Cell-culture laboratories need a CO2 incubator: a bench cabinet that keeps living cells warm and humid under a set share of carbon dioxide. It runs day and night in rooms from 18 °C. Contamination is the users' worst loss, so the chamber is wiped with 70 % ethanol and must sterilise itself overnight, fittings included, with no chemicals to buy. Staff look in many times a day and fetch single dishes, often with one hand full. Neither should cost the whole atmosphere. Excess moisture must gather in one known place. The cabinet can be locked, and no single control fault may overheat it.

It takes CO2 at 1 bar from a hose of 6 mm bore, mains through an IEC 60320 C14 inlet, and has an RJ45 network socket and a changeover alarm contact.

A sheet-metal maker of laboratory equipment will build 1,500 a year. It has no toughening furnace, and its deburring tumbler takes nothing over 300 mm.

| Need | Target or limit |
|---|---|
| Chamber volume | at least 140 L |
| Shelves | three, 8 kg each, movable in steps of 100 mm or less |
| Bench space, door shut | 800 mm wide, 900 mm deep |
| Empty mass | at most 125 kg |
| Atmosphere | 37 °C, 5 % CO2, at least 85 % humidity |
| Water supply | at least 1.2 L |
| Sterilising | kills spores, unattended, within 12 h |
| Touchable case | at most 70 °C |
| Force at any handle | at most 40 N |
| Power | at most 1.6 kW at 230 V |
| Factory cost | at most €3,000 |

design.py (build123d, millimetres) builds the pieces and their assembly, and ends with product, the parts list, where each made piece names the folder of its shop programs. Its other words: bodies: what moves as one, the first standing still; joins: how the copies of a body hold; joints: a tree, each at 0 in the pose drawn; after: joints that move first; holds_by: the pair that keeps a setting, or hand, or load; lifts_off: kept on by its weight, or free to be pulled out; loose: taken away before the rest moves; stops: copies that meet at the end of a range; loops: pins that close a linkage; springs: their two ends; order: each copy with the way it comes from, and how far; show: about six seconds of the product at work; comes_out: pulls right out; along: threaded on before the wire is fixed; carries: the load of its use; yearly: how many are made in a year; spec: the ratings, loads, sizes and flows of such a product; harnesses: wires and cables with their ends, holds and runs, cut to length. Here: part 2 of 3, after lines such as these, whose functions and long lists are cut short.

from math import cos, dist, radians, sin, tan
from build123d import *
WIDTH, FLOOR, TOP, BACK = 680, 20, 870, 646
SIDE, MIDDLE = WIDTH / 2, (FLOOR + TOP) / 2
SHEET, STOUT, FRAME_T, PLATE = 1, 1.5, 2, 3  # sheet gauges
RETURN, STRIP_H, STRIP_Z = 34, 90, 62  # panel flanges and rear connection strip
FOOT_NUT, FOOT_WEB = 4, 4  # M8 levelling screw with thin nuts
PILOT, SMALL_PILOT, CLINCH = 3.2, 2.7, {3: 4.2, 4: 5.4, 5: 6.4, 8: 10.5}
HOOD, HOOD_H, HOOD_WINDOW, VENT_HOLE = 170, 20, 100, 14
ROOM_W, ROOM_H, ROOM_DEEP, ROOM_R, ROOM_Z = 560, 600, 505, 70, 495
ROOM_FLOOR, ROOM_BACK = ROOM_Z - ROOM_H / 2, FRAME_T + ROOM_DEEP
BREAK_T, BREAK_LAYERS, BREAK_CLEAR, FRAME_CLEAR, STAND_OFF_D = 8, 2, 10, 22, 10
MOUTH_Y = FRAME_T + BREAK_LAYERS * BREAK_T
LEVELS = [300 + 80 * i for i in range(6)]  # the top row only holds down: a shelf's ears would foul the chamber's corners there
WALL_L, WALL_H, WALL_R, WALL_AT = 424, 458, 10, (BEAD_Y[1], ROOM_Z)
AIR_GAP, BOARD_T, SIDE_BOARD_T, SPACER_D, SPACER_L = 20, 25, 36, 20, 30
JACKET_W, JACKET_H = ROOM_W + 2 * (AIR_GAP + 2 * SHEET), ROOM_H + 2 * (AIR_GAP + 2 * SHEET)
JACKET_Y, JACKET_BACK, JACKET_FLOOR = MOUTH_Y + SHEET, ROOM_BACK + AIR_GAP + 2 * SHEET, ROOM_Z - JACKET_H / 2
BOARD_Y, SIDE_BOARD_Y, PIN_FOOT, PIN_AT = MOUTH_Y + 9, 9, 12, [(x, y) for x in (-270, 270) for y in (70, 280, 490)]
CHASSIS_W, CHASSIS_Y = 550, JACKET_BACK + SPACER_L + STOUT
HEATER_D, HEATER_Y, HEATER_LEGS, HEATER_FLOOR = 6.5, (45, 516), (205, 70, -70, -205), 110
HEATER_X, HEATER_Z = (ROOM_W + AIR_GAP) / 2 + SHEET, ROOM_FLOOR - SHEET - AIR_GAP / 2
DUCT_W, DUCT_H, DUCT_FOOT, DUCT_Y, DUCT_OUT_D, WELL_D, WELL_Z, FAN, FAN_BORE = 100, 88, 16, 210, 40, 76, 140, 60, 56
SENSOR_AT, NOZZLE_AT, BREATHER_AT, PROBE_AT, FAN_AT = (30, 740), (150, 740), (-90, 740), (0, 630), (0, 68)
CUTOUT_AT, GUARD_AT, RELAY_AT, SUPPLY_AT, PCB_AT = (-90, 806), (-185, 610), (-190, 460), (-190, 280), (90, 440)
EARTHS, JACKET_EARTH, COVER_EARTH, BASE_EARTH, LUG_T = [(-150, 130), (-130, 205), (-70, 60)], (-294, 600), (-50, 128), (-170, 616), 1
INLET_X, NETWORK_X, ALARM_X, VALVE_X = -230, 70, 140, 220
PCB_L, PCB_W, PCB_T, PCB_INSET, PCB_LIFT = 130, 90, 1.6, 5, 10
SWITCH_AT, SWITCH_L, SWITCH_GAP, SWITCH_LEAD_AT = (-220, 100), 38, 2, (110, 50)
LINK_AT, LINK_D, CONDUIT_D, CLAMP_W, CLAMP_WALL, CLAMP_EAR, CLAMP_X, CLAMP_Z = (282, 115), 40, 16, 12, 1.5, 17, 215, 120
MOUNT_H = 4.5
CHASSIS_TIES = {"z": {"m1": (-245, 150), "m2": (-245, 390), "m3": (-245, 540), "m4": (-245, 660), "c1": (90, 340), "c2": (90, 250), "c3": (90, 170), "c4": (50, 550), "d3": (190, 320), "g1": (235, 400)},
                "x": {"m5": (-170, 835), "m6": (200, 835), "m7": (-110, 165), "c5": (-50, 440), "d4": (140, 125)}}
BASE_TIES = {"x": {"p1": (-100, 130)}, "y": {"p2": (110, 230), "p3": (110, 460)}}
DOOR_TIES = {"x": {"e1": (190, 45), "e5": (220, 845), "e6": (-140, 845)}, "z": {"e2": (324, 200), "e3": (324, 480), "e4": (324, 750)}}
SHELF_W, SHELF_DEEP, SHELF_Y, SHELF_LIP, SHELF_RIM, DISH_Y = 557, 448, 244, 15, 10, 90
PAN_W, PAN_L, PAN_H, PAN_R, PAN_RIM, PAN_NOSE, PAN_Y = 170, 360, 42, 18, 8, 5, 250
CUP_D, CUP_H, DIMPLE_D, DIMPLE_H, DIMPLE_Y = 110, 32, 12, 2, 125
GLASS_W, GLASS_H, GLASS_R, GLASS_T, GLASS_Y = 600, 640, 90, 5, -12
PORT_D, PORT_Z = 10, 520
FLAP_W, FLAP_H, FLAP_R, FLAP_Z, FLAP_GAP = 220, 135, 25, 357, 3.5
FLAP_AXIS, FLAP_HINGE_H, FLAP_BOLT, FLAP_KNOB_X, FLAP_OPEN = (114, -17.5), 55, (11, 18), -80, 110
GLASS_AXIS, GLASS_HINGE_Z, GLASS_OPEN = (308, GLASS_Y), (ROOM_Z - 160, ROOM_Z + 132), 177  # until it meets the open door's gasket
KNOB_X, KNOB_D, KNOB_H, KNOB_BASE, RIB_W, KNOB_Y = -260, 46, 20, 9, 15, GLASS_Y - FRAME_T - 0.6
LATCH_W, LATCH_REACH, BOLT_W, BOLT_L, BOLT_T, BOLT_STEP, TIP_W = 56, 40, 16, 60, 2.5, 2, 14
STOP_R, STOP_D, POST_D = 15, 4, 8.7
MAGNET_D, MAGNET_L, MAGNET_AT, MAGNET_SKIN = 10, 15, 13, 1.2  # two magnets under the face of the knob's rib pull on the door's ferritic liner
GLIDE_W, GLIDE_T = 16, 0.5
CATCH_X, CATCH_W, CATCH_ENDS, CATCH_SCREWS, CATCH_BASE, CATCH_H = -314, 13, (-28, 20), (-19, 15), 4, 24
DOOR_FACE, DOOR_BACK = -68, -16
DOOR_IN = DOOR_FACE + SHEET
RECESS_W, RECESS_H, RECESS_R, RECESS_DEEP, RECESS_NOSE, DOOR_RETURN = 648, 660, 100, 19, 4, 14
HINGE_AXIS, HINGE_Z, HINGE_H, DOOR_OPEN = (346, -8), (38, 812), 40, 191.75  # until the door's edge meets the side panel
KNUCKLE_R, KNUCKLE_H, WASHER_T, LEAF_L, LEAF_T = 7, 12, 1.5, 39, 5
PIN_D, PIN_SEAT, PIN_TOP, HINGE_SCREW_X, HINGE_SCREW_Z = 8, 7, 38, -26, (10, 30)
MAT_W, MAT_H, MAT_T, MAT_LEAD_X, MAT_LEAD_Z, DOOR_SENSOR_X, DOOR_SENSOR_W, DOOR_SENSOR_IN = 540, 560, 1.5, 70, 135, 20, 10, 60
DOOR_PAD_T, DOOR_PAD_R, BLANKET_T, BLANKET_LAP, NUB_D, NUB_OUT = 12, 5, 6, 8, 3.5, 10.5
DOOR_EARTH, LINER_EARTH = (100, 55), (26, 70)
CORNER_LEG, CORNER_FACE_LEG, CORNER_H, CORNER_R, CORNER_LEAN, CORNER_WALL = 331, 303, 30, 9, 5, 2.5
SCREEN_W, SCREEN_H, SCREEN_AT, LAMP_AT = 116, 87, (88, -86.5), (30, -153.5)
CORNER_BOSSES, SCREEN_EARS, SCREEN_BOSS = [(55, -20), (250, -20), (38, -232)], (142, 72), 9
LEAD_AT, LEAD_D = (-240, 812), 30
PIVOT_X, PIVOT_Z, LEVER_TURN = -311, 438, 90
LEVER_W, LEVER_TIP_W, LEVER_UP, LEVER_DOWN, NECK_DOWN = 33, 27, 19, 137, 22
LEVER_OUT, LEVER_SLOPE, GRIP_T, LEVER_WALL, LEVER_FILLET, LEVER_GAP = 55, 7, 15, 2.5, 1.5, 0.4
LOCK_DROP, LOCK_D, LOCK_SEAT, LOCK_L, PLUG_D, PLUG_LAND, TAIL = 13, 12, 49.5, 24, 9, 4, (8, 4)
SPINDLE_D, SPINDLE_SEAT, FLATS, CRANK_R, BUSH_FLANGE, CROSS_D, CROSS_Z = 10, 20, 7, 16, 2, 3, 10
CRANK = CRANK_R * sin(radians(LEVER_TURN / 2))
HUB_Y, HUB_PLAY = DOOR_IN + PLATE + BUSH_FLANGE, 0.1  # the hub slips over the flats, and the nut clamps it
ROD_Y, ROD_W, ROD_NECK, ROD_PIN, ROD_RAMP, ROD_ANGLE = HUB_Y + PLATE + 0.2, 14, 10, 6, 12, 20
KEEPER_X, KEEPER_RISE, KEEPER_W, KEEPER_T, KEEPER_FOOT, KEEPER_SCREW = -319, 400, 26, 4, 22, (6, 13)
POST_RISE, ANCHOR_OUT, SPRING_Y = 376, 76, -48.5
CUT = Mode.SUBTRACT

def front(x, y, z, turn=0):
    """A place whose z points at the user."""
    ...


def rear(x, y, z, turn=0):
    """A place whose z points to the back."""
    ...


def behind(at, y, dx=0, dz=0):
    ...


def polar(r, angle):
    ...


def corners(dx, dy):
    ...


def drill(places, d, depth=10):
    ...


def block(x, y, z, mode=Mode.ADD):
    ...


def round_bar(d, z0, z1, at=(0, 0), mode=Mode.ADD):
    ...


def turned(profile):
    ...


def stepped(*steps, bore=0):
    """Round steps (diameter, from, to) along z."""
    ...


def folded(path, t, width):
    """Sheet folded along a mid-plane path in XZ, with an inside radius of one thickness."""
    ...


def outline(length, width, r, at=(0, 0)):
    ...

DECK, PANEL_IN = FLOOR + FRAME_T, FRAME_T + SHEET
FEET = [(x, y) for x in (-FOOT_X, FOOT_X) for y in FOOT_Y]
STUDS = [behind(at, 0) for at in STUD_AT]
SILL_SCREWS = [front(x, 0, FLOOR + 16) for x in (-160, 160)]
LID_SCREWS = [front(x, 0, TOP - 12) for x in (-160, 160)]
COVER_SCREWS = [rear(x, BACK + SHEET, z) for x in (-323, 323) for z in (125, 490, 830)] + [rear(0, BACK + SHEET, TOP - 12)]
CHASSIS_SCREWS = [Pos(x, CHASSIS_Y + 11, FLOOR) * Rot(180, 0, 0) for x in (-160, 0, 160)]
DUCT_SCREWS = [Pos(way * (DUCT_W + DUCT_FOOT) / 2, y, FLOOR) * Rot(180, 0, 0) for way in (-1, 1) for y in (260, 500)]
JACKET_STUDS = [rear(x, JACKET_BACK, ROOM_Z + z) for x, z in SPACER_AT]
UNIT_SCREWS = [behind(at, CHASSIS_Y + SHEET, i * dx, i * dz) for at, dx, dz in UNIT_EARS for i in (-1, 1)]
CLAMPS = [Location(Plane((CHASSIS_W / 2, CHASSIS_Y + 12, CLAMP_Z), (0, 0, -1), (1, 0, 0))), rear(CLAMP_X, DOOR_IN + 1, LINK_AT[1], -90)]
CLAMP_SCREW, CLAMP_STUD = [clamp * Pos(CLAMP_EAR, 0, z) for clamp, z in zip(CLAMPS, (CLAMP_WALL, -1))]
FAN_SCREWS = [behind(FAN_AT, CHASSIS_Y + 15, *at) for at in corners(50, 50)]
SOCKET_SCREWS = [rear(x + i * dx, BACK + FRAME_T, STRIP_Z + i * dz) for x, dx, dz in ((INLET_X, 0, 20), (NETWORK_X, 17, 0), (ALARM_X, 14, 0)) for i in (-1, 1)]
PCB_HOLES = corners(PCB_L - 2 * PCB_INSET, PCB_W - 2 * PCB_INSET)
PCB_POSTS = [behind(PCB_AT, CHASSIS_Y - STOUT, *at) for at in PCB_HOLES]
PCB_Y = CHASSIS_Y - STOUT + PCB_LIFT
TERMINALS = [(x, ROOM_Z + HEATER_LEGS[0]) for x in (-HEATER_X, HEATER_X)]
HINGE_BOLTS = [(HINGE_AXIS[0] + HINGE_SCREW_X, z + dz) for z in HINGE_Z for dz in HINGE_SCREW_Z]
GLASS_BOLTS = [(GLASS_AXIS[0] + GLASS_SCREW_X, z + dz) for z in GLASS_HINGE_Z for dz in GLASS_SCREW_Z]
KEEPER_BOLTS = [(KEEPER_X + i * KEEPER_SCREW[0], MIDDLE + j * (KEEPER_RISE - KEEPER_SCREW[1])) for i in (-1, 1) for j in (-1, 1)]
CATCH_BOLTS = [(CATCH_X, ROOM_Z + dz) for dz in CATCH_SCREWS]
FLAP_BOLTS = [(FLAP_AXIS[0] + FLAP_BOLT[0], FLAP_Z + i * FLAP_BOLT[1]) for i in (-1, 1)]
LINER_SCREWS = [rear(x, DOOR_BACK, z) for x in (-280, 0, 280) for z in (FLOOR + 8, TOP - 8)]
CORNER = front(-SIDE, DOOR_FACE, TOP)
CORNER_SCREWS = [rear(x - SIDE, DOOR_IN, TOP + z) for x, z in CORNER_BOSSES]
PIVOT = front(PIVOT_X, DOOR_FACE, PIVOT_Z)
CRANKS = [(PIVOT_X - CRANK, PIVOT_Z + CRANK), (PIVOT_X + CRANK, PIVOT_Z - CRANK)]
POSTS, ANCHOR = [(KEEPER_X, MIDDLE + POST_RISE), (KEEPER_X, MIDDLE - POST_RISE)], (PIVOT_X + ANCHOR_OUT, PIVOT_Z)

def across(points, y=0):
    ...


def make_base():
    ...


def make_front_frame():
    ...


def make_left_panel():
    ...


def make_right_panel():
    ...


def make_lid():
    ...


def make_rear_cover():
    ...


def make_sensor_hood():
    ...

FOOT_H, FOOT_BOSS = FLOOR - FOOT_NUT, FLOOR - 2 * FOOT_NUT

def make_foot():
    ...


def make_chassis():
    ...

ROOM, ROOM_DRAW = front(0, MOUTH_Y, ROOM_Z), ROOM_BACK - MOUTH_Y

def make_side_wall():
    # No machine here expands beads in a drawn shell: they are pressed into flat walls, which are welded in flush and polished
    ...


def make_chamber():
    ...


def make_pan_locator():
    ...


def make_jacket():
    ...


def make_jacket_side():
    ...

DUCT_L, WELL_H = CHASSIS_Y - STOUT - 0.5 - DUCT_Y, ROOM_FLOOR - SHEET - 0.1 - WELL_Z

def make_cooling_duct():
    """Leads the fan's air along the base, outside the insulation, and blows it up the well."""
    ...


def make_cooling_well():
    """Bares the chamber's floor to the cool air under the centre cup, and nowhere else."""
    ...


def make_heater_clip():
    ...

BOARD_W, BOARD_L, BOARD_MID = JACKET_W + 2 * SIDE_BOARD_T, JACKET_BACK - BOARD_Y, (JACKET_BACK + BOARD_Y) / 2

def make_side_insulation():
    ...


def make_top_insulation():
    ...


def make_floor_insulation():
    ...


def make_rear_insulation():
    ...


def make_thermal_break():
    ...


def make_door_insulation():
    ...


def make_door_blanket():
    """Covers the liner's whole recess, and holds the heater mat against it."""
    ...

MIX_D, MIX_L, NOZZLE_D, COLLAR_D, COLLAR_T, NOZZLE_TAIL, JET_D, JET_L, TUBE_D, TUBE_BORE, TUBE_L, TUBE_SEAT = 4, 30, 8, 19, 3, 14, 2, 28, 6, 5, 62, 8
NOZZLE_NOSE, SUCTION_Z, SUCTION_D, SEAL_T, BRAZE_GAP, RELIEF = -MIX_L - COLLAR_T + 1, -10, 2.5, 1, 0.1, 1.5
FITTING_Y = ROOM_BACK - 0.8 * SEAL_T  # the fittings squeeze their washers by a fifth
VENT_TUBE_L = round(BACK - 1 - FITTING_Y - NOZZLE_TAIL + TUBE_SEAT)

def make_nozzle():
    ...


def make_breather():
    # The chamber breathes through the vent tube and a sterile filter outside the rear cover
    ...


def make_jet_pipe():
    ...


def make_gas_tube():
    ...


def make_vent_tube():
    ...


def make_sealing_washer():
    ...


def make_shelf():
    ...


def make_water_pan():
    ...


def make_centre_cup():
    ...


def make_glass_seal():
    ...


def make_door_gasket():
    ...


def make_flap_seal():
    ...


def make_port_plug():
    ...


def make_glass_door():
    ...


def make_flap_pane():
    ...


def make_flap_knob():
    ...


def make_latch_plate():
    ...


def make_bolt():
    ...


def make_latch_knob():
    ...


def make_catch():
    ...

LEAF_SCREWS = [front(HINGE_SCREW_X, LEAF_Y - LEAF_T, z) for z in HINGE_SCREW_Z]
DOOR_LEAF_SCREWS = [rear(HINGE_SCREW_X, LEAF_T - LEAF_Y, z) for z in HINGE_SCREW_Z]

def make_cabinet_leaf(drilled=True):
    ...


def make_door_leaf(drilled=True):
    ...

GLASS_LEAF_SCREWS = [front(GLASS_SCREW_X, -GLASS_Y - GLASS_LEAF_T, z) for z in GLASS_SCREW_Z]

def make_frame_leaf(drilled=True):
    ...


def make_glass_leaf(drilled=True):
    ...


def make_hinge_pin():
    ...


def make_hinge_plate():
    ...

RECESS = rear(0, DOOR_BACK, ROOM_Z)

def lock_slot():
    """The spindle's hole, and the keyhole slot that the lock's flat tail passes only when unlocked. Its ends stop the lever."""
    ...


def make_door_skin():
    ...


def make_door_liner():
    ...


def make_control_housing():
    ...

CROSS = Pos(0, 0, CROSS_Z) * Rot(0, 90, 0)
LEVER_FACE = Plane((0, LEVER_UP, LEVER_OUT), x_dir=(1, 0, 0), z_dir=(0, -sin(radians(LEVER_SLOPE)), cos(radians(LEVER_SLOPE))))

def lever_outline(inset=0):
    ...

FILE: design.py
def make_lever(drilled=True):
    fall = tan(radians(LEVER_SLOPE))
    under = lambda y: (y, LEVER_OUT - GRIP_T + (y - LEVER_UP) * fall)
    with BuildPart() as hollow:
        extrude(lever_outline(LEVER_WALL + 0.5), LEVER_OUT, taper=0.6)
        split(bisect_by=LEVER_FACE.offset(-LEVER_WALL - 0.5), keep=Keep.BOTTOM)
        with BuildSketch(Plane.YZ):  # the neck's lower wall
            Polygon((-NECK_DOWN, 0), (2.2 - NECK_DOWN, 0), (2.8 - NECK_DOWN, LEVER_OUT), (-0.6 - NECK_DOWN, LEVER_OUT), align=None)
        extrude(amount=LEVER_W, both=True, mode=CUT)
        fillet(hollow.edges().filter_by_position(Axis.Z, 1, LEVER_OUT), LEVER_FILLET)
        with BuildSketch():  # bosses for spindle and lock
            Circle(SPINDLE_D / 2 + 2.5)
            with Locations((0, -LOCK_DROP)):
                Rectangle(LOCK_D + 3, 2 * (NECK_DOWN - LOCK_DROP) - 1)
        extrude(amount=LEVER_OUT, taper=-0.6, mode=CUT)
    with BuildPart() as part:
        extrude(Pos(0, 0, LEVER_OUT) * lever_outline(), LEVER_GAP - LEVER_OUT, taper=0.6)
        split(bisect_by=LEVER_FACE, keep=Keep.BOTTOM)
        fillet(part.faces().sort_by(Axis.Z)[-1].edges(), 2.5)
        with BuildSketch(Plane.YZ):  # room for the fingers
            Polygon((-NECK_DOWN, 0), (-NECK_DOWN - 0.5, under(-NECK_DOWN)[1]), under(-LEVER_DOWN - 5), (-LEVER_DOWN - 5, 0), align=None)
        extrude(amount=LEVER_W, both=True, mode=CUT)
        add(hollow.part, mode=CUT)
        add(turned([(0, 0), (4.9, 0), (4.3, LEVER_OUT - 6), (0, LEVER_OUT - 6)]), mode=CUT)
        add(Pos(0, -LOCK_DROP) * turned([(0, 0), (4.5, 0), (4.45, PLUG_LAND), (5.35, PLUG_LAND), (5.8, LOCK_SEAT), (7.6, LOCK_SEAT), (7.7, LEVER_OUT), (0, LEVER_OUT)]), mode=CUT)
        if drilled:
            round_bar(SPINDLE_D, 0, SPINDLE_SEAT, mode=CUT)
            round_bar(LOCK_D, LOCK_SEAT - LOCK_L, LOCK_SEAT, (0, -LOCK_DROP), CUT)
            round_bar(PLUG_D + 0.2, 0, PLUG_LAND, (0, -LOCK_DROP), CUT)  # bears the plug close to its tail
            drill([CROSS], CROSS_D, 2 * LEVER_W)
    return part.part


HUB_Z = DOOR_FACE - HUB_Y
SPINDLE_END, SPINDLE_SHOULDER, KNURL_FROM = HUB_Z - PLATE - 5.5, HUB_Z - PLATE + 0.2, 2
SPINDLE_PROFILE = [(2.4, SPINDLE_END), (3, SPINDLE_END + 0.6), (3, SPINDLE_SHOULDER), (SPINDLE_D / 2 - 0.04, SPINDLE_SHOULDER), (SPINDLE_D / 2 - 0.04, KNURL_FROM - 0.5),
                   (SPINDLE_D / 2 + 0.04, KNURL_FROM), (SPINDLE_D / 2 + 0.04, SPINDLE_SEAT - 1.5), (SPINDLE_D / 2 - 0.5, SPINDLE_SEAT)]


def make_spindle():
    with BuildPart() as part:  # knurled where it is pressed into the lever
        add(turned([(0, SPINDLE_END), *SPINDLE_PROFILE, (0, SPINDLE_SEAT)]))
        add(stepped((SPINDLE_D, SPINDLE_SHOULDER - RELIEF, SPINDLE_SHOULDER), bore=4.6), mode=CUT)
        for way in (-1, 1):
            block((way * (FLATS / 2 - 0.03), way * SPINDLE_D), (-SPINDLE_D, SPINDLE_D), (SPINDLE_END, HUB_Z), CUT)
        drill([CROSS], CROSS_D, 2 * SPINDLE_D)
    return part.part


def make_lock_plate():
    with BuildPart() as part:
        with BuildSketch():
            RectangleRounded(48, 56, 4)
            SlotCenterPoint((ANCHOR_OUT / 2, 0), (ANCHOR_OUT, 0), 24)  # carries the spring's post
            add(lock_slot(), mode=CUT)
        extrude(amount=PLATE)
        drill([Pos(ANCHOR_OUT, 0)], 2 * POST_PROFILE[0][0] + 0.2)
    return part.part


def make_hub():
    with BuildPart() as part:
        with BuildSketch():
            SlotCenterToCenter(2 * CRANK_R, 13, rotation=-45)
            Circle(10)
        extrude(amount=PLATE)
        with BuildSketch():
            Circle((SPINDLE_D + HUB_PLAY) / 2)
            Rectangle(FLATS + HUB_PLAY, 2 * SPINDLE_D, mode=Mode.INTERSECT)
        extrude(amount=PLATE, mode=CUT)
        drill([Pos(-CRANK, CRANK), Pos(CRANK, -CRANK)], ROD_PIN)
    return part.part


def rod(jog, post, keeper):
    """A latch rod from its eye along x. Its bolt lies jog to the side; post and keeper are their distances."""
    tip = keeper + 2 * CRANK - 3
    knee, w = tip - ROD_RAMP, ROD_NECK / 2
    with BuildPart() as part:
        add(folded([(-10, PLATE / 2), (knee, PLATE / 2), (knee + polar(ROD_RAMP, ROD_ANGLE)[0], PLATE / 2 + polar(ROD_RAMP, ROD_ANGLE)[1])], PLATE, 80))
        with BuildSketch():
            edge = [(0, 0, w), (30, 0, w), (60, jog, ROD_W / 2), (tip + 5, jog, ROD_W / 2)]
            Polygon(*[(x, y - half) for x, y, half in edge], *[(x, y + half) for x, y, half in edge[::-1]], align=None)
            Circle(w + 1.5)
            Circle(ROD_PIN / 2 + 0.15, mode=CUT)
            with Locations((post + CRANK, jog)):
                SlotOverall(2 * CRANK + ROD_PIN + 2, ROD_PIN + 0.3, mode=CUT)
        extrude(amount=20, both=True, mode=Mode.INTERSECT)
    return part.part


def make_upper_rod():
    x, z = CRANKS[0]
    return rod(KEEPER_X - x, POSTS[0][1] - z, MIDDLE + KEEPER_RISE - z)


def make_lower_rod():
    x, z = CRANKS[1]
    return rod(x - KEEPER_X, z - POSTS[1][1], z - MIDDLE + KEEPER_RISE)


CLIP_GROOVE, HOOK_GROOVE, SHORT_TIP, PIN_TIP = (PLATE + 0.2, 0.8), (SPRING_Y - ROD_Y - 0.8, 1.6), 5.3, 13  # from the rod's face
STEM_R = ROD_PIN / 2 + 0.015
STEM, SHORT_STEM = [[(STEM_R, tip - 0.4), (STEM_R - 0.3, tip)] for tip in (PIN_TIP, SHORT_TIP)]
POST_PROFILE = [(6, DOOR_IN - ROD_Y), (6, -0.1), (STEM_R, -0.1), *STEM]
CRANK_HEAD = [(4.5, HUB_Y - ROD_Y - 1.5), (4.5, HUB_Y - ROD_Y), (STEM_R, HUB_Y - ROD_Y)]


def grooved_pin(profile, *grooves):
    with BuildPart() as part:
        add(turned([(0, profile[0][1]), *profile, (0, profile[-1][1])]))
        for z, width in grooves:
            add(stepped((2 * ROD_PIN, z, z + width), bore=4), mode=CUT)
    return part.part


def make_guide_post():
    return grooved_pin(POST_PROFILE, CLIP_GROOVE, HOOK_GROOVE)


def make_crank_pin():
    return grooved_pin(CRANK_HEAD + SHORT_STEM, CLIP_GROOVE)


def make_spring_pin():
    return grooved_pin(CRANK_HEAD + STEM, CLIP_GROOVE, HOOK_GROOVE)


# The spring passes over the spindle at half of the lever's turn, and so holds the lever against either stop
SPRING_D, SPRING_WIRE, SPRING_L = 8, 1.4, dist(ANCHOR, CRANKS[0]) - ROD_PIN
SPRING = Location(Plane((ANCHOR[0], SPRING_Y, ANCHOR[1]), z_dir=(CRANKS[0][0] - ANCHOR[0], 0, CRANKS[0][1] - ANCHOR[1]))) * Pos(0, 0, ROD_PIN / 2)


def make_return_spring():
    return stepped((SPRING_D, 0, SPRING_L), bore=SPRING_D - 2 * SPRING_WIRE)


def make_keeper():
    with BuildPart() as part:
        add(Rot(0, 0, 90) * folded([(-KEEPER_FOOT, KEEPER_T / 2), (KEEPER_T / 2, KEEPER_T / 2), (KEEPER_T / 2, 6 - ROD_Y)], KEEPER_T, KEEPER_W))
        fillet(part.edges().group_by(Axis.Z)[-1].filter_by(Axis.Y), 4)
        drill([Pos(i * KEEPER_SCREW[0], -KEEPER_SCREW[1]) for i in (-1, 1)], 4.5)
        block((-ROD_W / 2 - 1.5, ROD_W / 2 + 1.5), (-1, 2 * KEEPER_T), (-ROD_Y - 10, -ROD_Y), CUT)
    return part.part


def make_controller_board():
    with BuildPart() as part:
        block((-PCB_L / 2, PCB_L / 2), (-PCB_W / 2, PCB_W / 2), (0, PCB_T))
        drill([Pos(at) for at in PCB_HOLES], 3.2)
    return part.part


# Standard parts
def make_pan_screw(d, length, head, high):
    with BuildPart() as part:
        add(turned([(0, -length), (d / 2 - 0.5, -length), (d / 2, 0.6 - length), (d / 2, 0), (head / 2, 0), (head / 2, high / 2), (0.3 * head, high), (0, high)]))
        with Locations((0, 0, high)):
            Box(d, d / 5, high, mode=CUT)
            Box(d / 5, d, high, mode=CUT)
    return part.part


def make_sunk_screw(d, length):
    with BuildPart() as part:
        add(turned([(0, -length), (d / 2, -length), (d / 2, -0.62 * d), (1.12 * d, 0), (0, 0)]))
        with BuildSketch():
            RegularPolygon(d / 3, 6, major_radius=False)
        extrude(amount=-0.4 * d, mode=CUT)
    return part.part


def make_nut(d, flats, high, dome=0):
    with BuildPart() as part:
        with BuildSketch():
            RegularPolygon(flats / 2, 6, major_radius=False)
        extrude(amount=high)
        if dome:
            with Locations((0, 0, dome - 3.3)):
                Sphere(3.3)
        round_bar(d, 0, high + 2.5 * bool(dome), mode=CUT)
    return part.part


def make_clinch_nut(d, body, high):
    return stepped((CLINCH[d], -0.9, 0), (body, 0, high), bore=d)


def make_hexagon_bolt(d, length, flats, high):
    with BuildPart() as part:
        with BuildSketch():
            RegularPolygon(flats / 2, 6, major_radius=False)
        extrude(amount=high)
        round_bar(d, -length, 0)
    return part.part


def make_conduit_clamp():
    """A P-clip along y, with its ear toward x."""
    r = CONDUIT_D / 2
    with BuildPart() as part:
        with BuildSketch(Plane.XZ):
            Rectangle(CLAMP_EAR + 6, CLAMP_WALL, align=Align.MIN)
            with Locations((0, r + CLAMP_WALL)):
                Circle(r + CLAMP_WALL)
                Circle(r, mode=CUT)
        extrude(amount=CLAMP_W / 2, both=True)
        drill([Pos(CLAMP_EAR, 0)], 4.3)
    return part.part


def make_wave_washer(t=0.25, high=1.1):
    with BuildPart() as part:
        add(folded([(4.3 * i, t / 2 if i % 2 else high - t / 2) for i in range(-2, 3)], t, 20))
        add(stepped((16, 0, high), bore=8.9), mode=Mode.INTERSECT)
    return part.part


def make_e_clip():
    with BuildPart() as part:
        add(stepped((9, 0, 0.7), bore=4))
        block((0, 5), (-1.7, 1.7), (0, 1), CUT)
    return part.part


def make_grommet(bore, hole, flange, grip):
    return stepped((flange, -2, 0), (hole, 0, grip), (flange, grip, grip + 2), bore=bore)


def make_probe_grommet():
    """Its cone snaps through the wall, and the probe's stem spreads it."""
    return turned([(2.6, -2), (8, -2), (8, 0), (6, 0), (6, SHEET), (6.7, SHEET), (5, 5), (2.6, 5)])


def make_tie_mount():
    with BuildPart() as part:
        extrude(outline(19, 19, 1), 1.5)
        block((-4, 4), (-4, 4), (0, MOUNT_H))
        block((-2.5, 2.5), (-4, 4), (1.5, 3), CUT)
        block((-4, 4), (-2.5, 2.5), (1.5, 3), CUT)
    return part.part


# Bought units
MAT_TAIL, DOOR_SENSOR_TIP = MAT_LEAD_Z - ROOM_Z, DOOR_SENSOR_IN - MAT_H / 2


def make_heater_mat():
    with BuildPart() as part:
        extrude(outline(MAT_W, MAT_H, 2), MAT_T)
        block((MAT_LEAD_X - 15, MAT_LEAD_X + 15), (MAT_TAIL, 0), (0, MAT_T))
        block((MAT_LEAD_X - 15, MAT_LEAD_X + 15), (MAT_TAIL, MAT_TAIL + 15), (0, 4))
        block((DOOR_SENSOR_X - DOOR_SENSOR_W, DOOR_SENSOR_X + DOOR_SENSOR_W), (-MAT_H, DOOR_SENSOR_TIP + 5), (0, MAT_T), CUT)
    return part.part


def make_door_sensor():
    across_strip = (DOOR_SENSOR_X - DOOR_SENSOR_W / 2, DOOR_SENSOR_X + DOOR_SENSOR_W / 2)
    with BuildPart() as part:
        block(across_strip, (MAT_TAIL, DOOR_SENSOR_TIP), (0, MAT_T))
        block(across_strip, (MAT_TAIL, MAT_TAIL + 15), (0, 5))
    return part.part


def make_heater():
    side = [(HEATER_X, ROOM_Z + z) for z in HEATER_LEGS] + [(HEATER_FLOOR, HEATER_Z)]
    legs = [(-x, z) for x, z in side] + side[::-1]
    path = [(x, y, z) for i, (x, z) in enumerate(legs) for y in (HEATER_Y[::-1], HEATER_Y)[i % 2]]
    path[0], path[-1] = [(x, CHASSIS_Y, z) for x, z in TERMINALS]
    with BuildPart() as part:
        with BuildLine() as line:
            FilletPolyline(*path, radius=18)
        with BuildSketch(Plane(path[0], z_dir=(0, 1, 0))):
            Circle(HEATER_D / 2)
        sweep(path=line.wire())
        with Locations(*[behind(at, JACKET_BACK) for at in TERMINALS]):
            add(stepped((14, -5, -SHEET), (10, -SHEET, 8), (9, SPACER_L, SPACER_L + 6)))
    return part.part


def unit(ears, ear_t, holes, hole_d, *boxes):
    """A unit on a mounting plate; boxes are (length, width, from, to)."""
    with BuildPart() as part:
        extrude(outline(*ears, 2), ear_t)
        for length, width, *z in boxes:
            block((-length / 2, length / 2), (-width / 2, width / 2), z)
        drill([Pos(at) for at in holes], hole_d, 2 * ear_t)
    return part.part


def make_power_supply():
    return unit((104, 60), SHEET, [(-47, 0), (47, 0)], 4, (82, 80, 0, 30), (50, 100, 0, 16))


def make_relay():
    return unit((45, 64), SHEET, [(0, -27), (0, 27)], 4, (45, 44, 0, 24))


def make_safety_relay():
    return unit((68, 38), SHEET, [(-30, 0), (30, 0)], 4, (52, 38, 0, 24))


def make_cut_out():
    """Its rod lies in the jacket's hottest air, above the chamber."""
    with BuildPart() as part:
        add(unit((40, 20), SHEET, [(-15, 0), (15, 0)], 4, (18, 18, 0, 12)))
        round_bar(6, -130, 0)
    return part.part


def make_co2_sensor():
    with BuildPart() as part:
        add(unit((66, 36), SHEET, [(-28, 0), (28, 0)], 4, (44, 36, 0, 95)))
        round_bar(25, ROOM_BACK - CHASSIS_Y - 22, 0)
    return part.part


def make_probe():
    tip = ROOM_BACK - CHASSIS_Y - 40
    with BuildPart() as part:
        add(unit((34, 14), SHEET, [(-13, 0), (13, 0)], 4))
        add(turned([(0, tip), (2, tip), (3, tip + 3), (3, 0), (5, 0), (5, 10), (0, 10)]))
    return part.part


def make_fan():
    with BuildPart() as part:
        add(unit((FAN, FAN), 15, corners(50, 50), 4))
        round_bar(FAN_BORE, 0, 15, mode=CUT)
        round_bar(24, 1, 15)
        with PolarLocations(20, 7), Locations(Pos(0, 0, 8) * Rot(40, 0, 0)):
            Box(18, 13, 1)
    return part.part


def make_gas_filter():
    with BuildPart() as part:
        add(stepped((12, 0, 16), (50, 16, 26), (12, 26, 42)))
        round_bar(TUBE_D - 0.1, 0, 12, mode=CUT)
        add(Pos(0, 0, 35) * Rot(-90, 0, 0) * stepped((11, 0, 18)))
    return part.part


def make_vent_filter():
    return stepped((12, 0, 16), (50, 16, 26), (12, 26, 34), bore=TUBE_BORE) - stepped((TUBE_D - 0.1, 0, 12))


VALVE_PORT = Pos(-12, 0, -11) * Rot(0, -90, 0)  # ahead of the seat


def make_gas_valve():
    with BuildPart() as part:
        block((-12, 12), (-14, 14), (-50, 0))
        add(turned([(2, 0), (5, 0), (5, 9), (3, 9), (3, 12), (3.6, 12), (3, 16), (3.6, 16), (2.8, 20), (2, 20)]))  # barb for hose of 6 bore
        add(Pos(0, 0, -36) * Rot(90, 0, 0) * stepped((11, 0, 26)))
        drill([VALVE_PORT], 10, 22)
    return part.part


def make_mains_inlet():
    with BuildPart() as part:
        add(unit((56, 50), FRAME_T, [(0, -20), (0, 20)], 4, (47, 27, -26, 0)))
        with BuildSketch(Plane.XY.offset(-16)):  # IEC 60320 C14
            Polygon((-1, 8), (-1, -3), (4, -8), (18, -8), (23, -3), (23, 8), align=None)
        extrude(amount=16 + FRAME_T, mode=CUT)
        for x, y, tip in ((4, 2, -3), (11, -2, 0), (18, 2, -3)):
            block((x - 1, x + 1), (y - 2, y + 2), (-16, tip))
        block((-9, -3), (-11, 11), (0, 3))
        block((-22, -12), (-9, 9), (0, 6))
    return part.part


def make_network_socket():
    with BuildPart() as part:
        add(unit((44, 24), FRAME_T, [(-17, 0), (17, 0)], 4, (21, 17, -36, 0)))
        block((-5.9, 5.9), (-4, 4), (-14, FRAME_T), CUT)  # RJ45
    return part.part


def make_alarm_socket():
    with BuildPart() as part:
        add(unit((36, 20), FRAME_T, [(-14, 0), (14, 0)], 4))
        round_bar(15.5, -18, 0)
        add(stepped((13.6, -8, FRAME_T), bore=11.6), mode=CUT)  # DIN 41524
    return part.part


def make_touch_screen():
    """z = 0 is the face of its ears, toward the door."""
    glass = SCREEN_BOSS + STOUT
    return unit((SCREEN_EARS[0] + 8, SCREEN_EARS[1] + 10), STOUT, corners(*SCREEN_EARS), 4, (SCREEN_W + 12, SCREEN_H + 8, -3, glass), (SCREEN_W - 0.4, SCREEN_H - 0.4, 0, glass + CORNER_WALL - 0.2))


def make_lamp():
    return turned([(0, -4), (0.5, -4), (0.5, 0), (1.9, 0), (1.9, 1), (1.5, 1), (1.5, 3.7), (1, 4.8), (0, 5.2)])


def make_lock_barrel():
    return stepped((LOCK_D + 0.1, LOCK_SEAT - LOCK_L, LOCK_SEAT), (15, LOCK_SEAT, LOCK_SEAT + 2.5), bore=PLUG_D + 0.1)


def make_lock_plug():
    with BuildPart() as part:
        round_bar(PLUG_D, LEVER_GAP, LOCK_SEAT + 2.5)
        block((-TAIL[0] / 2, TAIL[0] / 2), (-TAIL[1] / 2, TAIL[1] / 2), (-SHEET - PLATE, 2))
        block((-1.1, 1.1), (-3, 3), (LOCK_SEAT - 20, LEVER_OUT), CUT)
    return part.part


def make_key():
    with BuildPart() as part:
        with BuildSketch(Plane.YZ):
            add(outline(24, 20, 8, (0, LOCK_SEAT + 16)))
            with Locations((0, LOCK_SEAT - 5)):
                Rectangle(6, 30)
            with Locations((0, LOCK_SEAT + 20)):
                Circle(2.5, mode=CUT)
        extrude(amount=1.1, both=True)
    return part.part


def make_flap_leaf(way):
    """A leaf of the flap's hinge: way is 1 on the glass door and -1 on the flap."""
    foot, pitch, half = (4, 18) if way > 0 else (-15, -28), FLAP_HINGE_H / 7, FLAP_HINGE_H / 2
    with BuildPart() as part:
        block(foot, (0, GLASS_Y - FLAP_AXIS[1] - 0.8 * (way > 0)), (-half, half))
        block((3 * way, foot[1]), (0, 1.5), (-half, half))
        for i in range(way < 0, 7, 2):
            z = (i * pitch - half + 0.1, (i + 1) * pitch - half - 0.1)
            round_bar(5, *z)
            block((0, 4 * way), (0, 1.5), z)
        round_bar(2.5 if way > 0 else 2.6, -half, half, mode=Mode.ADD if way > 0 else CUT)
        drill([front(FLAP_BOLT[0], 3, i * FLAP_BOLT[1]) for i in (-1, 1)], 4.3)
    return part.part


def make_dish():
    return turned([(0, 0), (43.5, 0), (43.5, 8), (45.5, 8), (45.5, 16), (0, 16), (0, 15), (42.5, 15), (42.5, 1), (0, 1)])


KNOB = front(KNOB_X, KNOB_Y, ROOM_Z)
LOCK = PIVOT * Pos(0, -LOCK_DROP)
SCREEN = CORNER * Pos(*SCREEN_AT, CORNER_H - CORNER_WALL - SCREEN_BOSS - STOUT)
PANE_Y, FITTINGS = GLASS_Y + GLASS_T, (NOZZLE_AT, BREATHER_AT)
HINGES = [Pos(*HINGE_AXIS, z) for z in HINGE_Z]
GLASS_HINGES = [Pos(*GLASS_AXIS, z) for z in GLASS_HINGE_Z]
SIDEWAYS = [Pos(0, 0, ROOM_Z) * Rot(0, turn, 0) for turn in (0, 180)]
CLIP_Z, MAT = ROOM_Z + sum(HEATER_LEGS[:2]) / 2, front(0, DOOR_BACK - RECESS_DEEP - SHEET, ROOM_Z)
NOZZLE, BREATHER, VALVE = behind(NOZZLE_AT, FITTING_Y), behind(BREATHER_AT, FITTING_Y), rear(VALVE_X, BACK - FRAME_T, STRIP_Z)
FILTER, VENT_FILTER = [at * Pos(0, 0, NOZZLE_TAIL - TUBE_SEAT + tube - 12) for at, tube in ((NOZZLE, TUBE_L), (BREATHER, VENT_TUBE_L))]
EARTHED = [*[("Chassis-1", behind(at, CHASSIS_Y), STOUT) for at in EARTHS], ("Base-1", Pos(*BASE_EARTH, DECK), FRAME_T), ("Rear cover-1", *across([COVER_EARTH], BACK), SHEET)]
WELDED_EARTHS = [behind(JACKET_EARTH, JACKET_BACK), *across([LINER_EARTH], DOOR_BACK - SHEET)]
LUGS = [place for _, place, _ in EARTHED] + [place * Pos(0, 0, 1) for place in WELDED_EARTHS]
TIES = {  # mount: {tie: (place, way)}
    "Chassis tie mount": {name: (behind(at, CHASSIS_Y), way) for way, ties in CHASSIS_TIES.items() for name, at in ties.items()},
    "Base tie mount": {name: (Pos(*at, DECK), way) for way, ties in BASE_TIES.items() for name, at in ties.items()},
    "Door tie mount": {name: (behind(at, DOOR_IN), way) for way, ties in DOOR_TIES.items() for name, at in ties.items()}}
PLACES = {
    **{mount: [place for place, _ in ties.values()] for mount, ties in TIES.items()},
    "Foot": [Pos(at) for at in FEET],
    "Foot screw": [Pos(*at, FOOT_BOSS - FOOT_WEB) * Rot(180, 0, 0) for at in FEET],
    "Foot boss nut": [Pos(*at, FOOT_BOSS) for at in FEET],
    "Foot lock nut": [Pos(*at, FOOT_H) for at in FEET],
    "Foot nut": [Pos(*at, DECK + SHEET) for at in FEET],
    "Chamber stud": STUDS,
    "Stand-off": [stud * Pos(0, 0, FRAME_T) for stud in STUDS],
    "Thermal break": [rear(0, FRAME_T + i * BREAK_T, ROOM_Z) for i in range(BREAK_LAYERS)],
    "Chamber nut": [stud * Pos(0, 0, JACKET_Y + SHEET) for stud in STUDS],
    "Duct screw": DUCT_SCREWS,
    "Sill screw": SILL_SCREWS,
    "Lid screw": LID_SCREWS,
    "Cover screw": COVER_SCREWS,
    "Chassis screw": CHASSIS_SCREWS,
    "Jacket stud": JACKET_STUDS,
    "Spacer": JACKET_STUDS,
    "Jacket nut": [stud * Pos(0, 0, SPACER_L + STOUT) for stud in JACKET_STUDS],
    "Insulation pin": [Pos(*at, JACKET_FLOOR) * Rot(180, 0, 0) for at in PIN_AT],
    "Insulation clip": [Pos(*at, JACKET_FLOOR - BOARD_T) * Rot(180, 0, 0) for at in PIN_AT],
    "Door insulation": [front(0, DOOR_IN + i * DOOR_PAD_T, 0) for i in (1, 2)],
    "Conduit clamp": CLAMPS,
    "Unit screw": UNIT_SCREWS,
    "Fan screw": FAN_SCREWS,
    "Socket screw": SOCKET_SCREWS,
    "Board post": PCB_POSTS,
    "Board screw": [post * Pos(0, 0, PCB_LIFT + PCB_T) for post in PCB_POSTS],
    "Earth stud": [place * Pos(0, 0, -t) for _, place, t in EARTHED],
    "Welded earth stud": WELDED_EARTHS,
    "Earth washer": [lug * Pos(0, 0, LUG_T) for lug in LUGS],
    "Earth nut": [lug * Pos(0, 0, LUG_T + 0.5) for lug in LUGS],
    "Side wall": [Pos(way * (ROOM_W / 2 + SHEET), *WALL_AT) * Rot(0, 0, 90 * way) * Rot(90, 0, 0) for way in (-1, 1)],
    "Pan locator": [Pos(0, PAN_Y + way * DIMPLE_Y, ROOM_FLOOR) for way in (-1, 1)],
    "Jacket side": [at * Pos(-JACKET_W / 2, (JACKET_BACK + JACKET_Y) / 2 - SHEET, 0) * Location(Plane.YZ) for at in SIDEWAYS],
    "Side insulation": [at * Pos(JACKET_W / 2 + 0.5, (JACKET_BACK + SIDE_BOARD_Y) / 2, 0) * Location(Plane.YZ) for at in SIDEWAYS],
    "Heater clip": [Pos(way * (JACKET_W / 2 - SHEET), HEATER_Y[0], CLIP_Z) * Rot(0, -90 * way, 0) for way in (-1, 1)] + [Pos(60, HEATER_Y[0], JACKET_FLOOR + SHEET)],
    "Switch nut": [behind(SWITCH_AT, y) for y in (-6, FRAME_T)],
    "Heater nut": [behind(at, JACKET_BACK) for at in TERMINALS],
    "Sealing washer": [behind(at, ROOM_BACK - SEAL_T) for at in FITTINGS],
    "Fitting nut": [behind(at, ROOM_BACK + SHEET) for at in FITTINGS],
    "Shelf": [Pos(0, SHELF_Y, z) for z in LEVELS[::2]],
    "Hinge nut": [rear(x, PANEL_IN, z) for x, z in HINGE_BOLTS],
    "Right nut": [rear(x, PANEL_IN, z) for x, z in GLASS_BOLTS],

    "Left nut": [rear(x, PANEL_IN, z) for x, z in KEEPER_BOLTS + CATCH_BOLTS],
    "Cabinet leaf": HINGES,
    "Door leaf": HINGES,
    "Cabinet leaf screw": [hinge * screw for hinge in HINGES for screw in LEAF_SCREWS],
    "Door leaf screw": [hinge * screw for hinge in HINGES for screw in DOOR_LEAF_SCREWS],
    "Hinge plate": [front(SIDE - SHEET, DOOR_BACK, z) for z in HINGE_Z],
    "Frame leaf": GLASS_HINGES,
    "Glass leaf": GLASS_HINGES,
    "Frame leaf screw": [hinge * screw for hinge in GLASS_HINGES for screw in GLASS_LEAF_SCREWS],
    "Hinge pin": HINGES + GLASS_HINGES,
    "Hinge washer": [hinge * Pos(0, 0, KNUCKLE_H) for hinge in HINGES + GLASS_HINGES],
    "Keeper": [front(KEEPER_X, 0, MIDDLE + KEEPER_RISE), front(KEEPER_X, 0, MIDDLE - KEEPER_RISE, 180)],
    "Keeper screw": across(KEEPER_BOLTS, -KEEPER_T),
    "Catch screw": across(CATCH_BOLTS, -CATCH_BASE),
    "Flap hinge screw": [rear(x, PANE_Y + 0.8, z) for x, z in FLAP_BOLTS],
    "Flap hinge washer": [rear(x, PANE_Y, z) for x, z in FLAP_BOLTS] + across(FLAP_BOLTS, GLASS_Y),
    "Flap hinge nut": across(FLAP_BOLTS, FLAP_AXIS[1]),
    "Flap knob washer": [rear(FLAP_KNOB_X, PANE_Y, FLAP_Z), front(FLAP_KNOB_X, GLASS_Y, FLAP_Z)],
    "Magnet": [KNOB * Pos(0, way * MAGNET_AT, KNOB_H - MAGNET_SKIN - MAGNET_L) for way in (-1, 1)],
    "Liner screw": LINER_SCREWS,
    "Housing screw": CORNER_SCREWS,
    "Screen screw": [SCREEN * Pos(at) * Rot(180, 0, 0) for at in corners(*SCREEN_EARS)],
    "Guide post": [rear(x, ROD_Y, z) for x, z in [*POSTS, ANCHOR]],
    "Post clip": [rear(x, ROD_Y + CLIP_GROOVE[0] + 0.05, z) for x, z in POSTS],
    "Crank clip": [rear(x, ROD_Y + CLIP_GROOVE[0] + 0.05, z) for x, z in CRANKS],
}


def copies(name, piece):
    return [place * piece for place in PLACES[name]]


if __name__ == "__main__":
    tapping, small_tapping = make_pan_screw(4.2, 9.5, 8, 3.5), make_pan_screw(3.5, 9.5, 6.6, 2.9)
    m4x12, m5_sunk = make_pan_screw(4, 12, 8, 3.1), make_sunk_screw(5, 12)
    m4_nut, m10_nut, m4_clinch, stud = make_nut(4, 7, 3.2), make_nut(10, 16, 5), make_clinch_nut(4, 7.9, 2), stepped((4, 0, 12))
    mount, lock_washer, weld_stud = make_tie_mount(), stepped((8, 0, 0.5), bore=4.3), stepped((9, 0, 1), (4, 1, 12))
    m6_nut, m8_thin_nut = make_nut(6, 10, 5.2), make_nut(8, 13, FOOT_NUT)
    assembly = Compound(children=[
        Pos() * make_base(),  # Base-1
        Pos() * make_front_frame(),  # Front frame-1
        Pos() * make_left_panel(),  # Left panel-1
        Pos() * make_right_panel(),  # Right panel-1
        Pos() * make_lid(),  # Lid-1
        Pos() * make_rear_cover(),  # Rear cover-1
        front(SENSOR_AT[0], BACK + SHEET + HOOD_H, SENSOR_AT[1]) * make_sensor_hood(),  # Sensor hood-1
        Pos() * make_chassis(),  # Chassis-1
        *copies("Foot", make_foot()),  # Foot
        *copies("Foot screw", make_hexagon_bolt(8, 30, 13, 5.3)),  # Foot screw
        *copies("Foot boss nut", m8_thin_nut),  # Foot boss nut
        *copies("Foot lock nut", m8_thin_nut),  # Foot lock nut
        *copies("Foot nut", make_clinch_nut(8, 12.7, 5.5)),  # Foot nut
        *copies("Sill screw", tapping),  # Sill screw
        *copies("Lid screw", tapping),  # Lid screw
        *copies("Cover screw", tapping),  # Cover screw
        *copies("Chassis screw", tapping),  # Chassis screw
        ROOM * make_chamber(),  # Chamber-1
        *copies("Side wall", make_side_wall()),  # Side wall
        *copies("Pan locator", make_pan_locator()),  # Pan locator
        *copies("Chamber stud", stepped((4, 0, 25))),  # Chamber stud
        *copies("Stand-off", stepped((STAND_OFF_D, 0, MOUTH_Y - FRAME_T), bore=4.3)),  # Stand-off
        *copies("Thermal break", make_thermal_break()),  # Thermal break
        *copies("Chamber nut", m4_nut),  # Chamber nut
        Pos() * make_jacket(),  # Jacket-1
        *copies("Jacket side", make_jacket_side()),  # Jacket side
        Pos(0, DUCT_Y + DUCT_L / 2, DECK + DUCT_H) * Rot(0, 180, 0) * make_cooling_duct(),  # Cooling duct-1
        *copies("Duct screw", tapping),  # Duct screw
        Pos(0, PAN_Y, WELL_Z) * make_cooling_well(),  # Cooling well-1
        Pos() * make_heater(),  # Heater-1
        *copies("Heater clip", make_heater_clip()),  # Heater clip
        *copies("Heater nut", m10_nut),  # Heater nut
        *copies("Side insulation", make_side_insulation()),  # Side insulation
        Pos(0, BOARD_MID, ROOM_Z + JACKET_H / 2) * make_top_insulation(),  # Top insulation-1
        Pos(0, BOARD_MID, JACKET_FLOOR - BOARD_T) * make_floor_insulation(),  # Floor insulation-1
        *copies("Insulation pin", stepped((PIN_FOOT, 0, 0.5), (3, 0.5, BOARD_T + 6))),  # Insulation pin
        *copies("Insulation clip", stepped((38, 0, 0.5), bore=2.95)),  # Insulation clip
        front(0, JACKET_BACK + BOARD_T, ROOM_Z) * make_rear_insulation(),  # Rear insulation-1
        *copies("Jacket stud", stepped((14, -SHEET - 2.5, -SHEET), (6, -SHEET, 40 - SHEET))),  # Jacket stud
        *copies("Spacer", stepped((SPACER_D, 0, SPACER_L), bore=6.5)),  # Spacer
        *copies("Jacket nut", m6_nut),  # Jacket nut
        NOZZLE * make_nozzle(),  # Nozzle-1
        NOZZLE * Pos(0, 0, NOZZLE_TAIL - TUBE_SEAT - JET_L) * make_jet_pipe(),  # Jet pipe-1
        BREATHER * make_breather(),  # Breather-1
        NOZZLE * Pos(0, 0, NOZZLE_TAIL - TUBE_SEAT) * make_gas_tube(),  # Gas tube-1
        BREATHER * Pos(0, 0, NOZZLE_TAIL - TUBE_SEAT) * make_vent_tube(),  # Vent tube-1
        VENT_FILTER * make_vent_filter(),  # Vent filter-1
        FILTER * make_gas_filter(),  # Gas filter-1
        behind(PROBE_AT, CHASSIS_Y) * make_probe(),  # Temperature probe-1
        behind(PROBE_AT, ROOM_BACK) * make_probe_grommet(),  # Probe grommet-1
        *copies("Sealing washer", make_sealing_washer()),  # Sealing washer
        *copies("Fitting nut", m10_nut),  # Fitting nut
        behind(SENSOR_AT, ROOM_BACK) * make_grommet(24, 32, 35, SHEET),  # Sensor grommet-1
        behind(SENSOR_AT, CHASSIS_Y) * make_co2_sensor(),  # CO2 sensor-1
        behind(CUTOUT_AT, CHASSIS_Y) * make_cut_out(),  # Thermal cut-out-1
        behind(RELAY_AT, CHASSIS_Y) * make_relay(),  # Solid-state relay-1
        behind(GUARD_AT, CHASSIS_Y) * make_safety_relay(),  # Safety relay-1
        behind(SUPPLY_AT, CHASSIS_Y) * make_power_supply(),  # Power supply-1
        *copies("Unit screw", make_pan_screw(3.5, 6.5, 6.6, 2.9)),  # Unit screw
        behind(FAN_AT, CHASSIS_Y) * make_fan(),  # Fan-1
        *copies("Fan screw", make_pan_screw(3.5, 19, 6.6, 2.9)),  # Fan screw
        behind(PCB_AT, PCB_Y) * make_controller_board(),  # Controller board-1
        *copies("Board post", stepped((CLINCH[3], 0, PCB_LIFT), bore=3)),  # Board post
        *copies("Board screw", make_pan_screw(3, 6, 5.6, 2.4)),  # Board screw
        *copies("Earth stud", stud),  # Earth stud
        *copies("Welded earth stud", weld_stud),  # Welded earth stud
        *copies("Earth washer", lock_washer),  # Earth washer
        *copies("Earth nut", m4_nut),  # Earth nut
        rear(INLET_X, BACK, STRIP_Z) * make_mains_inlet(),  # Mains inlet-1
        rear(NETWORK_X, BACK, STRIP_Z) * make_network_socket(),  # Network socket-1
        rear(ALARM_X, BACK, STRIP_Z) * make_alarm_socket(),  # Alarm socket-1
        *copies("Socket screw", small_tapping),  # Socket screw
        VALVE * make_gas_valve(),  # Gas valve-1
        VALVE * VALVE_PORT * stepped((10, -8, 0), (18, 0, 28)),  # Pressure switch-1
        rear(VALVE_X, BACK, STRIP_Z) * m10_nut,  # Valve nut-1
        behind(SWITCH_AT, DOOR_BACK + SWITCH_GAP) * stepped((12, 0, SWITCH_L)),  # Door switch-1
        *copies("Switch nut", make_nut(12, 18, 6)),  # Switch nut
        behind(LINK_AT, 0) * make_grommet(LINK_D - 6, LINK_D, LINK_D + 3, FRAME_T),  # Frame grommet-1
        behind(SWITCH_LEAD_AT, CHASSIS_Y - STOUT) * make_grommet(13, 18, 21, STOUT),  # Chassis grommet-1
        *copies("Conduit clamp", make_conduit_clamp()),  # Conduit clamp
        CLAMP_SCREW * small_tapping,  # Clamp screw-1
        CLAMP_STUD * weld_stud,  # Clamp stud-1
        CLAMP_STUD * Pos(0, 0, 1 + CLAMP_WALL) * m4_nut,  # Clamp nut-1
        *copies("Shelf", make_shelf()),  # Shelf
        Pos(0, PAN_Y, ROOM_FLOOR + PAN_H) * make_water_pan(),  # Water pan-1
        Pos(0, PAN_Y, ROOM_FLOOR + SHEET) * make_centre_cup(),  # Centre cup-1
        Pos(0, DISH_Y, LEVELS[0] + STOUT) * make_dish(),  # Culture dish-1
        front(0, 0, ROOM_Z) * make_glass_seal(),  # Glass seal-1
        front(0, PANE_Y, ROOM_Z) * make_glass_door(),  # Glass door-1
        front(0, PANE_Y, PORT_Z) * make_port_plug(),  # Port plug-1
        *copies("Frame leaf", make_frame_leaf()),  # Frame leaf
        *copies("Glass leaf", make_glass_leaf()),  # Glass leaf
        *copies("Frame leaf screw", m4x12),  # Frame leaf screw
        *copies("Right nut", m4_clinch),  # Right nut
        *copies("Left nut", m4_clinch),  # Left nut
        front(0, PANE_Y, FLAP_Z) * make_flap_pane(),  # Flap pane-1
        front(0, PANE_Y, FLAP_Z) * make_flap_seal(),  # Flap seal-1
        front(FLAP_KNOB_X, GLASS_Y - 1, FLAP_Z) * make_flap_knob(),  # Flap knob-1
        *copies("Flap knob washer", stepped((10, 0, 1), bore=5.3)),  # Flap knob washer
        rear(FLAP_KNOB_X, PANE_Y + 1, FLAP_Z) * make_pan_screw(5, 14, 9.5, 3.7),  # Flap knob screw-1
        Pos(*FLAP_AXIS, FLAP_Z) * make_flap_leaf(1),  # Fixed flap leaf-1
        Pos(*FLAP_AXIS, FLAP_Z) * make_flap_leaf(-1),  # Moving flap leaf-1
        *copies("Flap hinge screw", make_pan_screw(4, 16, 8, 3.1)),  # Flap hinge screw
        *copies("Flap hinge washer", stepped((9, 0, 0.8), bore=4.3)),  # Flap hinge washer
        *copies("Flap hinge nut", make_nut(4, 7, 3.2, 8)),  # Flap hinge nut
        front(KNOB_X, GLASS_Y, ROOM_Z) * make_latch_plate(),  # Latch plate-1
        front(KNOB_X, GLASS_Y, ROOM_Z) * stepped((POST_D, 0, 18), bore=6),  # Knob post-1
        front(KNOB_X - LATCH_REACH + GLIDE_W / 2, GLASS_Y - FRAME_T, ROOM_Z) * extrude(outline(GLIDE_W, LATCH_W, 3), GLIDE_T),  # Glide strip-1
        front(KNOB_X, GLASS_Y, ROOM_Z) * Pos(polar(STOP_R, -45)) * stepped((STOP_D, 0, 6)),  # Stop pin-1
        front(KNOB_X, GLASS_Y - FRAME_T, ROOM_Z) * make_wave_washer(),  # Wave washer-1
        KNOB * make_bolt(),  # Bolt-1
        KNOB * make_latch_knob(),  # Latch knob-1
        *copies("Magnet", stepped((MAGNET_D, 0, MAGNET_L))),  # Magnet
        KNOB * Pos(0, 0, KNOB_H - 0.9) * make_sunk_screw(6, 12),  # Knob screw-1
        front(CATCH_X, 0, ROOM_Z) * make_catch(),  # Catch-1
        *copies("Catch screw", m4x12),  # Catch screw
        *copies("Keeper", make_keeper()),  # Keeper
        *copies("Keeper screw", m4x12),  # Keeper screw
        *copies("Cabinet leaf", make_cabinet_leaf()),  # Cabinet leaf
        *copies("Door leaf", make_door_leaf()),  # Door leaf
        *copies("Cabinet leaf screw", m5_sunk),  # Cabinet leaf screw
        *copies("Door leaf screw", m5_sunk),  # Door leaf screw
        *copies("Hinge nut", make_clinch_nut(5, 8.7, 2)),  # Hinge nut
        *copies("Hinge plate", make_hinge_plate()),  # Hinge plate
        *copies("Hinge pin", make_hinge_pin()),  # Hinge pin
        *copies("Hinge washer", stepped((2 * KNUCKLE_R, 0, WASHER_T), bore=PIN_D + 0.25)),  # Hinge washer
        Pos() * make_door_skin(),  # Door skin-1
        RECESS * make_door_liner(),  # Door liner-1
        *copies("Liner screw", tapping),  # Liner screw
        RECESS * make_door_gasket(),  # Door gasket-1
        *copies("Door insulation", make_door_insulation()),  # Door insulation
        rear(0, DOOR_IN + 2 * DOOR_PAD_T, ROOM_Z) * make_door_blanket(),  # Door blanket-1
        MAT * make_heater_mat(),  # Heater mat-1
        MAT * make_door_sensor(),  # Door sensor-1
        behind(LINK_AT, DOOR_BACK - SHEET) * make_grommet(LINK_D - 6, LINK_D, LINK_D + 3, SHEET),  # Liner grommet-1
        behind(LEAD_AT, DOOR_FACE) * make_grommet(LEAD_D - 8, LEAD_D, LEAD_D + 3, SHEET),  # Skin grommet-1
        behind(DOOR_EARTH, DOOR_IN) * weld_stud,  # Door earth stud-1
        behind(DOOR_EARTH, DOOR_IN + 2) * lock_washer,  # Door earth washer-1
        behind(DOOR_EARTH, DOOR_IN + 2.5) * m4_nut,  # Door earth nut-1
        CORNER * make_control_housing(),  # Control housing-1
        *copies("Housing screw", make_pan_screw(4.2, 13, 8, 3.5)),  # Housing screw
        SCREEN * make_touch_screen(),  # Touch screen-1
        *copies("Screen screw", small_tapping),  # Screen screw
        CORNER * Pos(*LAMP_AT, CORNER_H - CORNER_WALL - 1) * make_lamp(),  # Lamp-1
        PIVOT * make_lever(),  # Lever-1
        LOCK * make_lock_barrel(),  # Lock barrel-1
        LOCK * make_lock_plug(),  # Lock plug-1
        LOCK * make_key(),  # Key-1
        PIVOT * make_spindle(),  # Spindle-1
        PIVOT * CROSS * stepped((CROSS_D + 0.1, -15, 15), bore=1.9),  # Cross pin-1
        PIVOT * Pos(0, 0, -SHEET - PLATE) * make_lock_plate(),  # Lock plate-1
        PIVOT * stepped((16, HUB_Z + 0.1, HUB_Z + BUSH_FLANGE), (SPINDLE_D + 2, HUB_Z + BUSH_FLANGE, LEVER_GAP - 0.1), bore=SPINDLE_D),  # Spindle bush-1
        PIVOT * Pos(0, 0, HUB_Z - PLATE) * make_hub(),  # Hub-1
        rear(PIVOT_X, HUB_Y + PLATE, PIVOT_Z) * m6_nut,  # Spindle nut-1
        behind(CRANKS[0], ROD_Y) * make_spring_pin(),  # Spring pin-1
        behind(CRANKS[1], ROD_Y) * make_crank_pin(),  # Crank pin-1
        *copies("Guide post", make_guide_post()),  # Guide post
        *copies("Post clip", make_e_clip()),  # Post clip
        *copies("Crank clip", make_e_clip()),  # Crank clip
        rear(CRANKS[0][0], ROD_Y, CRANKS[0][1], -90) * make_upper_rod(),  # Upper rod-1
        rear(CRANKS[1][0], ROD_Y, CRANKS[1][1], 90) * make_lower_rod(),  # Lower rod-1
        SPRING * make_return_spring(),  # Return spring-1
        *copies("Chassis tie mount", mount),  # Chassis tie mount
        *copies("Base tie mount", mount),  # Base tie mount
        *copies("Door tie mount", mount),  # Door tie mount
    ])
